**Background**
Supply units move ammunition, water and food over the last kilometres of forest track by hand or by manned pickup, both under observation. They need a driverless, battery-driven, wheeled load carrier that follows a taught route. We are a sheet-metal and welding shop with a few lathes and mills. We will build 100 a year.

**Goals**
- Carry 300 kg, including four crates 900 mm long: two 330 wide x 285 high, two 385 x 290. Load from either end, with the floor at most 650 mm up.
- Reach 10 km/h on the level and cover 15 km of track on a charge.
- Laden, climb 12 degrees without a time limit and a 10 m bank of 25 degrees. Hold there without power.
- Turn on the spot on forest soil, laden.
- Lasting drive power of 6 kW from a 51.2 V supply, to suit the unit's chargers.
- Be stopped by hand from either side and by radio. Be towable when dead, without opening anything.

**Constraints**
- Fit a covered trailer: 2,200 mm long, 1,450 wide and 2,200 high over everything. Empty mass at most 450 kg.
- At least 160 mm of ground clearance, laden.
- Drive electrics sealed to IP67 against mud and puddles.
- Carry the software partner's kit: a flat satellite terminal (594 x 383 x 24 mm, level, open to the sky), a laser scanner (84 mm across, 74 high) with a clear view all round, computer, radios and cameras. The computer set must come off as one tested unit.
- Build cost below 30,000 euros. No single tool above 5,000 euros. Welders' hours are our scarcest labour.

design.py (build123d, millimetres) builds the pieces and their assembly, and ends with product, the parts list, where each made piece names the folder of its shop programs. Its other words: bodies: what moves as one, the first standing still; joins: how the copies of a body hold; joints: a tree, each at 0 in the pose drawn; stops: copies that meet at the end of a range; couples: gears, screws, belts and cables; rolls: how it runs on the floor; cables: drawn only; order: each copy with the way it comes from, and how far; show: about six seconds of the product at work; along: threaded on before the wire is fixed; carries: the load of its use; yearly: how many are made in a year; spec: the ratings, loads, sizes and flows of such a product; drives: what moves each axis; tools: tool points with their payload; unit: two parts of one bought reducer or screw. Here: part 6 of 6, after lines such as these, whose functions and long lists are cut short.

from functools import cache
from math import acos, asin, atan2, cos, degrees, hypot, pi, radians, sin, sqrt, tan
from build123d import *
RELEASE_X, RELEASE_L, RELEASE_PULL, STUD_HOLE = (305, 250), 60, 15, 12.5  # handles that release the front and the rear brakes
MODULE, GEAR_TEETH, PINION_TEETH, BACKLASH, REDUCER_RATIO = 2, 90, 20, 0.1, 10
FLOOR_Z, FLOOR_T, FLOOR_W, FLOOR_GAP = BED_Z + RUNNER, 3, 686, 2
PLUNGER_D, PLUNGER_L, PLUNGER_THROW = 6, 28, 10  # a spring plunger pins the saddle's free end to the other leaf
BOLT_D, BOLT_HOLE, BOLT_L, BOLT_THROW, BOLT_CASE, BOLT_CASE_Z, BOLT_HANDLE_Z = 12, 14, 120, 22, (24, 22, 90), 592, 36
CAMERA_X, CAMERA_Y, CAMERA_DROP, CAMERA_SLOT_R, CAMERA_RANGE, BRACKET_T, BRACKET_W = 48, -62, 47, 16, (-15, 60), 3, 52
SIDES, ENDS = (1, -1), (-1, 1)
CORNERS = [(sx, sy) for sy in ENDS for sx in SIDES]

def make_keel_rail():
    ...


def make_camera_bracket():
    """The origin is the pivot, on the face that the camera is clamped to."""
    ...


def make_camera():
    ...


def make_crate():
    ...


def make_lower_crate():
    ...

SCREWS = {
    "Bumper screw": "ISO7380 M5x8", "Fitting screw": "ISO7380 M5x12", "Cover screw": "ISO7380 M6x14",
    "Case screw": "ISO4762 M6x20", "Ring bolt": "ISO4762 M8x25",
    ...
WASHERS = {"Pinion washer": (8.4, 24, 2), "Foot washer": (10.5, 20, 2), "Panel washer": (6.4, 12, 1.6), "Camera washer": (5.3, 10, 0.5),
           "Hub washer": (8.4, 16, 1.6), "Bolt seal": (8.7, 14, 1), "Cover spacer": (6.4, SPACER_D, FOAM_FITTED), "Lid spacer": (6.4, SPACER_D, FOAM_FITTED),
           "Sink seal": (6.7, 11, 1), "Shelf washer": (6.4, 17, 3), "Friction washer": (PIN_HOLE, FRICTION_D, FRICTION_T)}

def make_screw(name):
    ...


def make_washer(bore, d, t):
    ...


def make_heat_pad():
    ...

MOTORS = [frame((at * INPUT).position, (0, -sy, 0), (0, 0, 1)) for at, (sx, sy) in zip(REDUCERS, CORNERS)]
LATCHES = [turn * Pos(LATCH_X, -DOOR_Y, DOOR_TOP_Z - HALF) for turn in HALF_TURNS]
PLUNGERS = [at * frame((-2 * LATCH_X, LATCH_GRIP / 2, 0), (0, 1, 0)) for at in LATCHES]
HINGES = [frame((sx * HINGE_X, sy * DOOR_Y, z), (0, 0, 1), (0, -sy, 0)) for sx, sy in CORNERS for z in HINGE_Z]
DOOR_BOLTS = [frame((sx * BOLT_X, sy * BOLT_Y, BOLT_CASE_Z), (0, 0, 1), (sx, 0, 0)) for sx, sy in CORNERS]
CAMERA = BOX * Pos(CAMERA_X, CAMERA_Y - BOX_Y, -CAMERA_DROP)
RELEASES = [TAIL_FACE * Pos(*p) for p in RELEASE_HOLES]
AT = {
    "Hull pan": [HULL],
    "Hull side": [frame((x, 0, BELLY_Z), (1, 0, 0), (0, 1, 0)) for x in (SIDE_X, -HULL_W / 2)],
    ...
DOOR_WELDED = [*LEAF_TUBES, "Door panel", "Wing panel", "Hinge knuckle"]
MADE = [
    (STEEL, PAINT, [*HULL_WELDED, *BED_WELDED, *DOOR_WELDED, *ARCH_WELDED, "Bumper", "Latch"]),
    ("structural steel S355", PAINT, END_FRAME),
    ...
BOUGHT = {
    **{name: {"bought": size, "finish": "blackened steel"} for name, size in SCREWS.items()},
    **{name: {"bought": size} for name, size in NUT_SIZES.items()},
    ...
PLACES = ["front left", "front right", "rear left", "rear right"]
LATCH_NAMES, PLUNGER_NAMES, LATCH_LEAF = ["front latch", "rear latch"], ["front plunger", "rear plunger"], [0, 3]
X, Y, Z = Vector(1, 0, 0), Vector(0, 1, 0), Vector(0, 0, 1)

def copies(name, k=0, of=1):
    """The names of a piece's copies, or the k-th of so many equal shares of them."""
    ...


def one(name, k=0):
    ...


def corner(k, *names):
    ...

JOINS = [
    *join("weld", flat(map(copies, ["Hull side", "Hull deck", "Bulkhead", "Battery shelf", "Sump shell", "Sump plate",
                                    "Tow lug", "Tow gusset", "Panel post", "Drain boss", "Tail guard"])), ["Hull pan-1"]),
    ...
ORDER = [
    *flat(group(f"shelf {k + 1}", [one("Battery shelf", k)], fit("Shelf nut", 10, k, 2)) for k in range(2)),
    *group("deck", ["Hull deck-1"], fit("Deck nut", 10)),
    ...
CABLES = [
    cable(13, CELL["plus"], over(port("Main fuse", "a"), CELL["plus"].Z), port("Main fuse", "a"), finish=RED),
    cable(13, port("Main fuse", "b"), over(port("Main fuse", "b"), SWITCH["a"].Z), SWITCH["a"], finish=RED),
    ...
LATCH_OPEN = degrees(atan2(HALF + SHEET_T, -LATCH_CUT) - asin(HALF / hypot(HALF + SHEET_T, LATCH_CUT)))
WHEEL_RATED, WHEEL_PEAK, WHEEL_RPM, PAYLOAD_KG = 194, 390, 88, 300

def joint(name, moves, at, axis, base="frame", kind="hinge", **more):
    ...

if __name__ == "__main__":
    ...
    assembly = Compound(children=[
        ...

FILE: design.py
        *[at * make_heat_pad() for at in AT["Heat pad"]],  # Heat pad
        *[at * make_screw(SCREWS["Tray screw"]) for at in AT["Tray screw"]],  # Tray screw
        *[at * make_keel_rail() for at in AT["Keel rail"]],  # Keel rail
        *[at * make_camera_bracket() for at in AT["Camera bracket"]],  # Camera bracket
        *[at * make_camera() for at in AT["Camera"]],  # Camera
        *[at * make_washer(*WASHERS["Camera washer"]) for at in AT["Camera washer"]],  # Camera washer
        *[at * make_screw(SCREWS["Camera screw"]) for at in AT["Camera screw"]],  # Camera screw
        *[at * make_lower_crate() for at in AT["Lower crate"]],  # Lower crate
        *[at * make_crate() for at in AT["Crate"]],  # Crate
    ])

product = {
    "name": "Unmanned wheeled load carrier with autonomy arch",
    "yearly": 100,
    "pieces": {**{name: {"folder": name.lower().replace(" ", "_"), "material": material, "finish": finish}
                  for material, finish, names in MADE for name in names}, **BOUGHT},
    "bodies": {
        "frame": ["Hull pan-1"],
        **{f"{p} wheel": corner(k, "Tyre", "Rim", "Wheel nut", "Wheel stud", "Axle", "Mud shield", "Hub cone", "Locknut", "Final gear", "Gear inner ring")
           for k, p in enumerate(PLACES)},
        **{f"{p} pinion": corner(k, "Pinion", "Pinion key", "Pinion washer", "Pinion screw", "Reducer output") for k, p in enumerate(PLACES)},
        **{f"{p} rotor": corner(k, "Motor rotor", "Reducer input") for k, p in enumerate(PLACES)},
        **{f"{p} door": corner(k, *DOOR_WELDED, "Bolt case") for k, p in enumerate(PLACES)},
        **{f"{p} bolt": corner(k, "Door bolt") for k, p in enumerate(PLACES)},
        **{name: [one("Latch", k), one("Latch pin", k), one("Plunger case", k), *copies("Clip", 8 + k, 10)] for k, name in enumerate(LATCH_NAMES)},
        **{name: [one("Latch plunger", k)] for k, name in enumerate(PLUNGER_NAMES)},
        **{f"{p} release": corner(k, "Release handle") for k, p in enumerate(PLACES)},
        "camera": ["Camera-1", *copies("Camera screw"), *copies("Camera washer")],
    },
    "joins": JOINS,
    "joints": [
        *[joint(f"{p} wheel", f"{p} wheel", AT["Rim"][k], X) for k, p in enumerate(PLACES)],
        *[joint(f"{p} pinion", f"{p} pinion", AT["Pinion"][k], X) for k, p in enumerate(PLACES)],
        *[joint(f"{p} rotor", f"{p} rotor", MOTORS[k], Y) for k, p in enumerate(PLACES)],
        *[joint(f"{p} door", f"{p} door", HINGES[2 * k], -sx * sy * Z, range=[0, 180], holds_by=[one("Friction washer", 2 * k), one("Hinge knuckle", 2 * k)],
                after={PLUNGER_NAMES[k // 2]: PLUNGER_THROW, LATCH_NAMES[k // 2]: 100, f"{p} bolt": BOLT_THROW})
          for k, (p, (sx, sy)) in enumerate(zip(PLACES, CORNERS))],
        *[joint(f"{p} bolt", f"{p} bolt", DOOR_BOLTS[k], Z, f"{p} door", "slide", range=[0, BOLT_THROW], holds_by=corner(k, "Door bolt", "Bolt case"))
          for k, p in enumerate(PLACES)],
        *[joint(name, name, LATCHES[k], SIDES[k] * Y, f"{PLACES[LATCH_LEAF[k]]} door", range=[0, LATCH_OPEN], holds_by="hand",
                after={PLUNGER_NAMES[k]: PLUNGER_THROW}) for k, name in enumerate(LATCH_NAMES)],
        *[joint(name, name, PLUNGERS[k], SIDES[k] * Y, LATCH_NAMES[k], "slide", range=[0, PLUNGER_THROW],
                holds_by=[one("Latch plunger", k), one("Plunger case", k)]) for k, name in enumerate(PLUNGER_NAMES)],
        *[joint(f"{p} release", f"{p} release", RELEASES[k], Y, kind="slide", range=[0, RELEASE_PULL], holds_by=corner(k, "Release handle", "Release sleeve"))
          for k, p in enumerate(PLACES)],
        joint("camera tilt", "camera", CAMERA, X, range=list(CAMERA_RANGE), holds_by=["Camera washer-2", "Camera bracket-1"]),
    ],
    "stops": [
        *[{"joint": f"{p} door", "at": 0, "between": [one("Door bottom rail", k), one("End member", k // 2)]} for k, p in enumerate(PLACES)],
        *[{"joint": f"{p} door", "at": 180, "between": [one("Hinge stile", k), lug]} for k, p in enumerate(PLACES) for lug in corner(k, "Hinge lug")],
        *[{"joint": f"{p} bolt", "at": at, "between": corner(k, "Door bolt", "Bolt case")} for k, p in enumerate(PLACES) for at in (0, BOLT_THROW)],
        *[{"joint": name, "at": at, "between": [one("Latch", k), one("Door top rail", LATCH_LEAF[k])]}
          for k, name in enumerate(LATCH_NAMES) for at in (0, LATCH_OPEN)],
        *[{"joint": name, "at": at, "between": [one("Latch plunger", k), one("Plunger case", k)]}
          for k, name in enumerate(PLUNGER_NAMES) for at in (0, PLUNGER_THROW)],
        *[{"joint": f"{p} release", "at": at, "between": corner(k, "Release handle", "Release sleeve")} for k, p in enumerate(PLACES) for at in (0, RELEASE_PULL)],
        *[{"joint": "camera tilt", "at": at, "between": ["Camera screw-2", "Camera bracket-1"]} for at in CAMERA_RANGE],
    ],
    "couples": [
        *[{"follows": f"{p} pinion", "drive": f"{p} wheel", "ratio": -GEAR_TEETH / PINION_TEETH, "between": corner(k, "Pinion", "Final gear")}
          for k, p in enumerate(PLACES)],
        *[{"follows": f"{p} rotor", "drive": f"{p} pinion", "ratio": REDUCER_RATIO * sx * sy, "between": corner(k, "Reducer input", "Reducer output"),
           "unit": True} for k, (p, (sx, sy)) in enumerate(zip(PLACES, CORNERS))],
    ],
    "drives": [{"joint": f"{p} wheel", "by": corner(k, "Motor stator", "Motor rotor"), "rated": WHEEL_RATED,
                "peak": WHEEL_PEAK, "speed": 6 * WHEEL_RPM, "brake": True} for k, p in enumerate(PLACES)],
    "rolls": {"along": list(-Y), "wheels": [[f"{p} wheel", one("Tyre", k)] for k, p in enumerate(PLACES)]},
    "tools": [{"on": "Middle floor-1", "at": [0, 0, FLOOR_Z + FLOOR_T], "payload_kg": PAYLOAD_KG}],
    "carries": [{"on": copies("End floor") + copies("Middle floor"), "newtons": PAYLOAD_KG * 9.81}],
    "cables": CABLES,
    "order": ORDER,
    "show": [
        {"move": {"roll": 1500}, "seconds": 2.5},
        {"move": {"front plunger": PLUNGER_THROW}, "seconds": 0.2},
        {"move": {"front latch": 100, "front left bolt": BOLT_THROW, "front right bolt": BOLT_THROW}, "seconds": 0.6},
        {"move": {"front left door": 110, "front right door": 110}, "seconds": 1.2},
        {"move": {"front left door": 0, "front right door": 0}, "seconds": 1},
        {"move": {"front latch": 0, "front left bolt": 0, "front right bolt": 0}, "seconds": 0.5},
        {"move": {"front plunger": 0}, "seconds": 0.2},
        {"move": {"roll": 0}, "seconds": 1.7},
    ],
    "spec": {"grams": 350000, "volts": 51.2, "watts": 6000, "ip": 67},
}
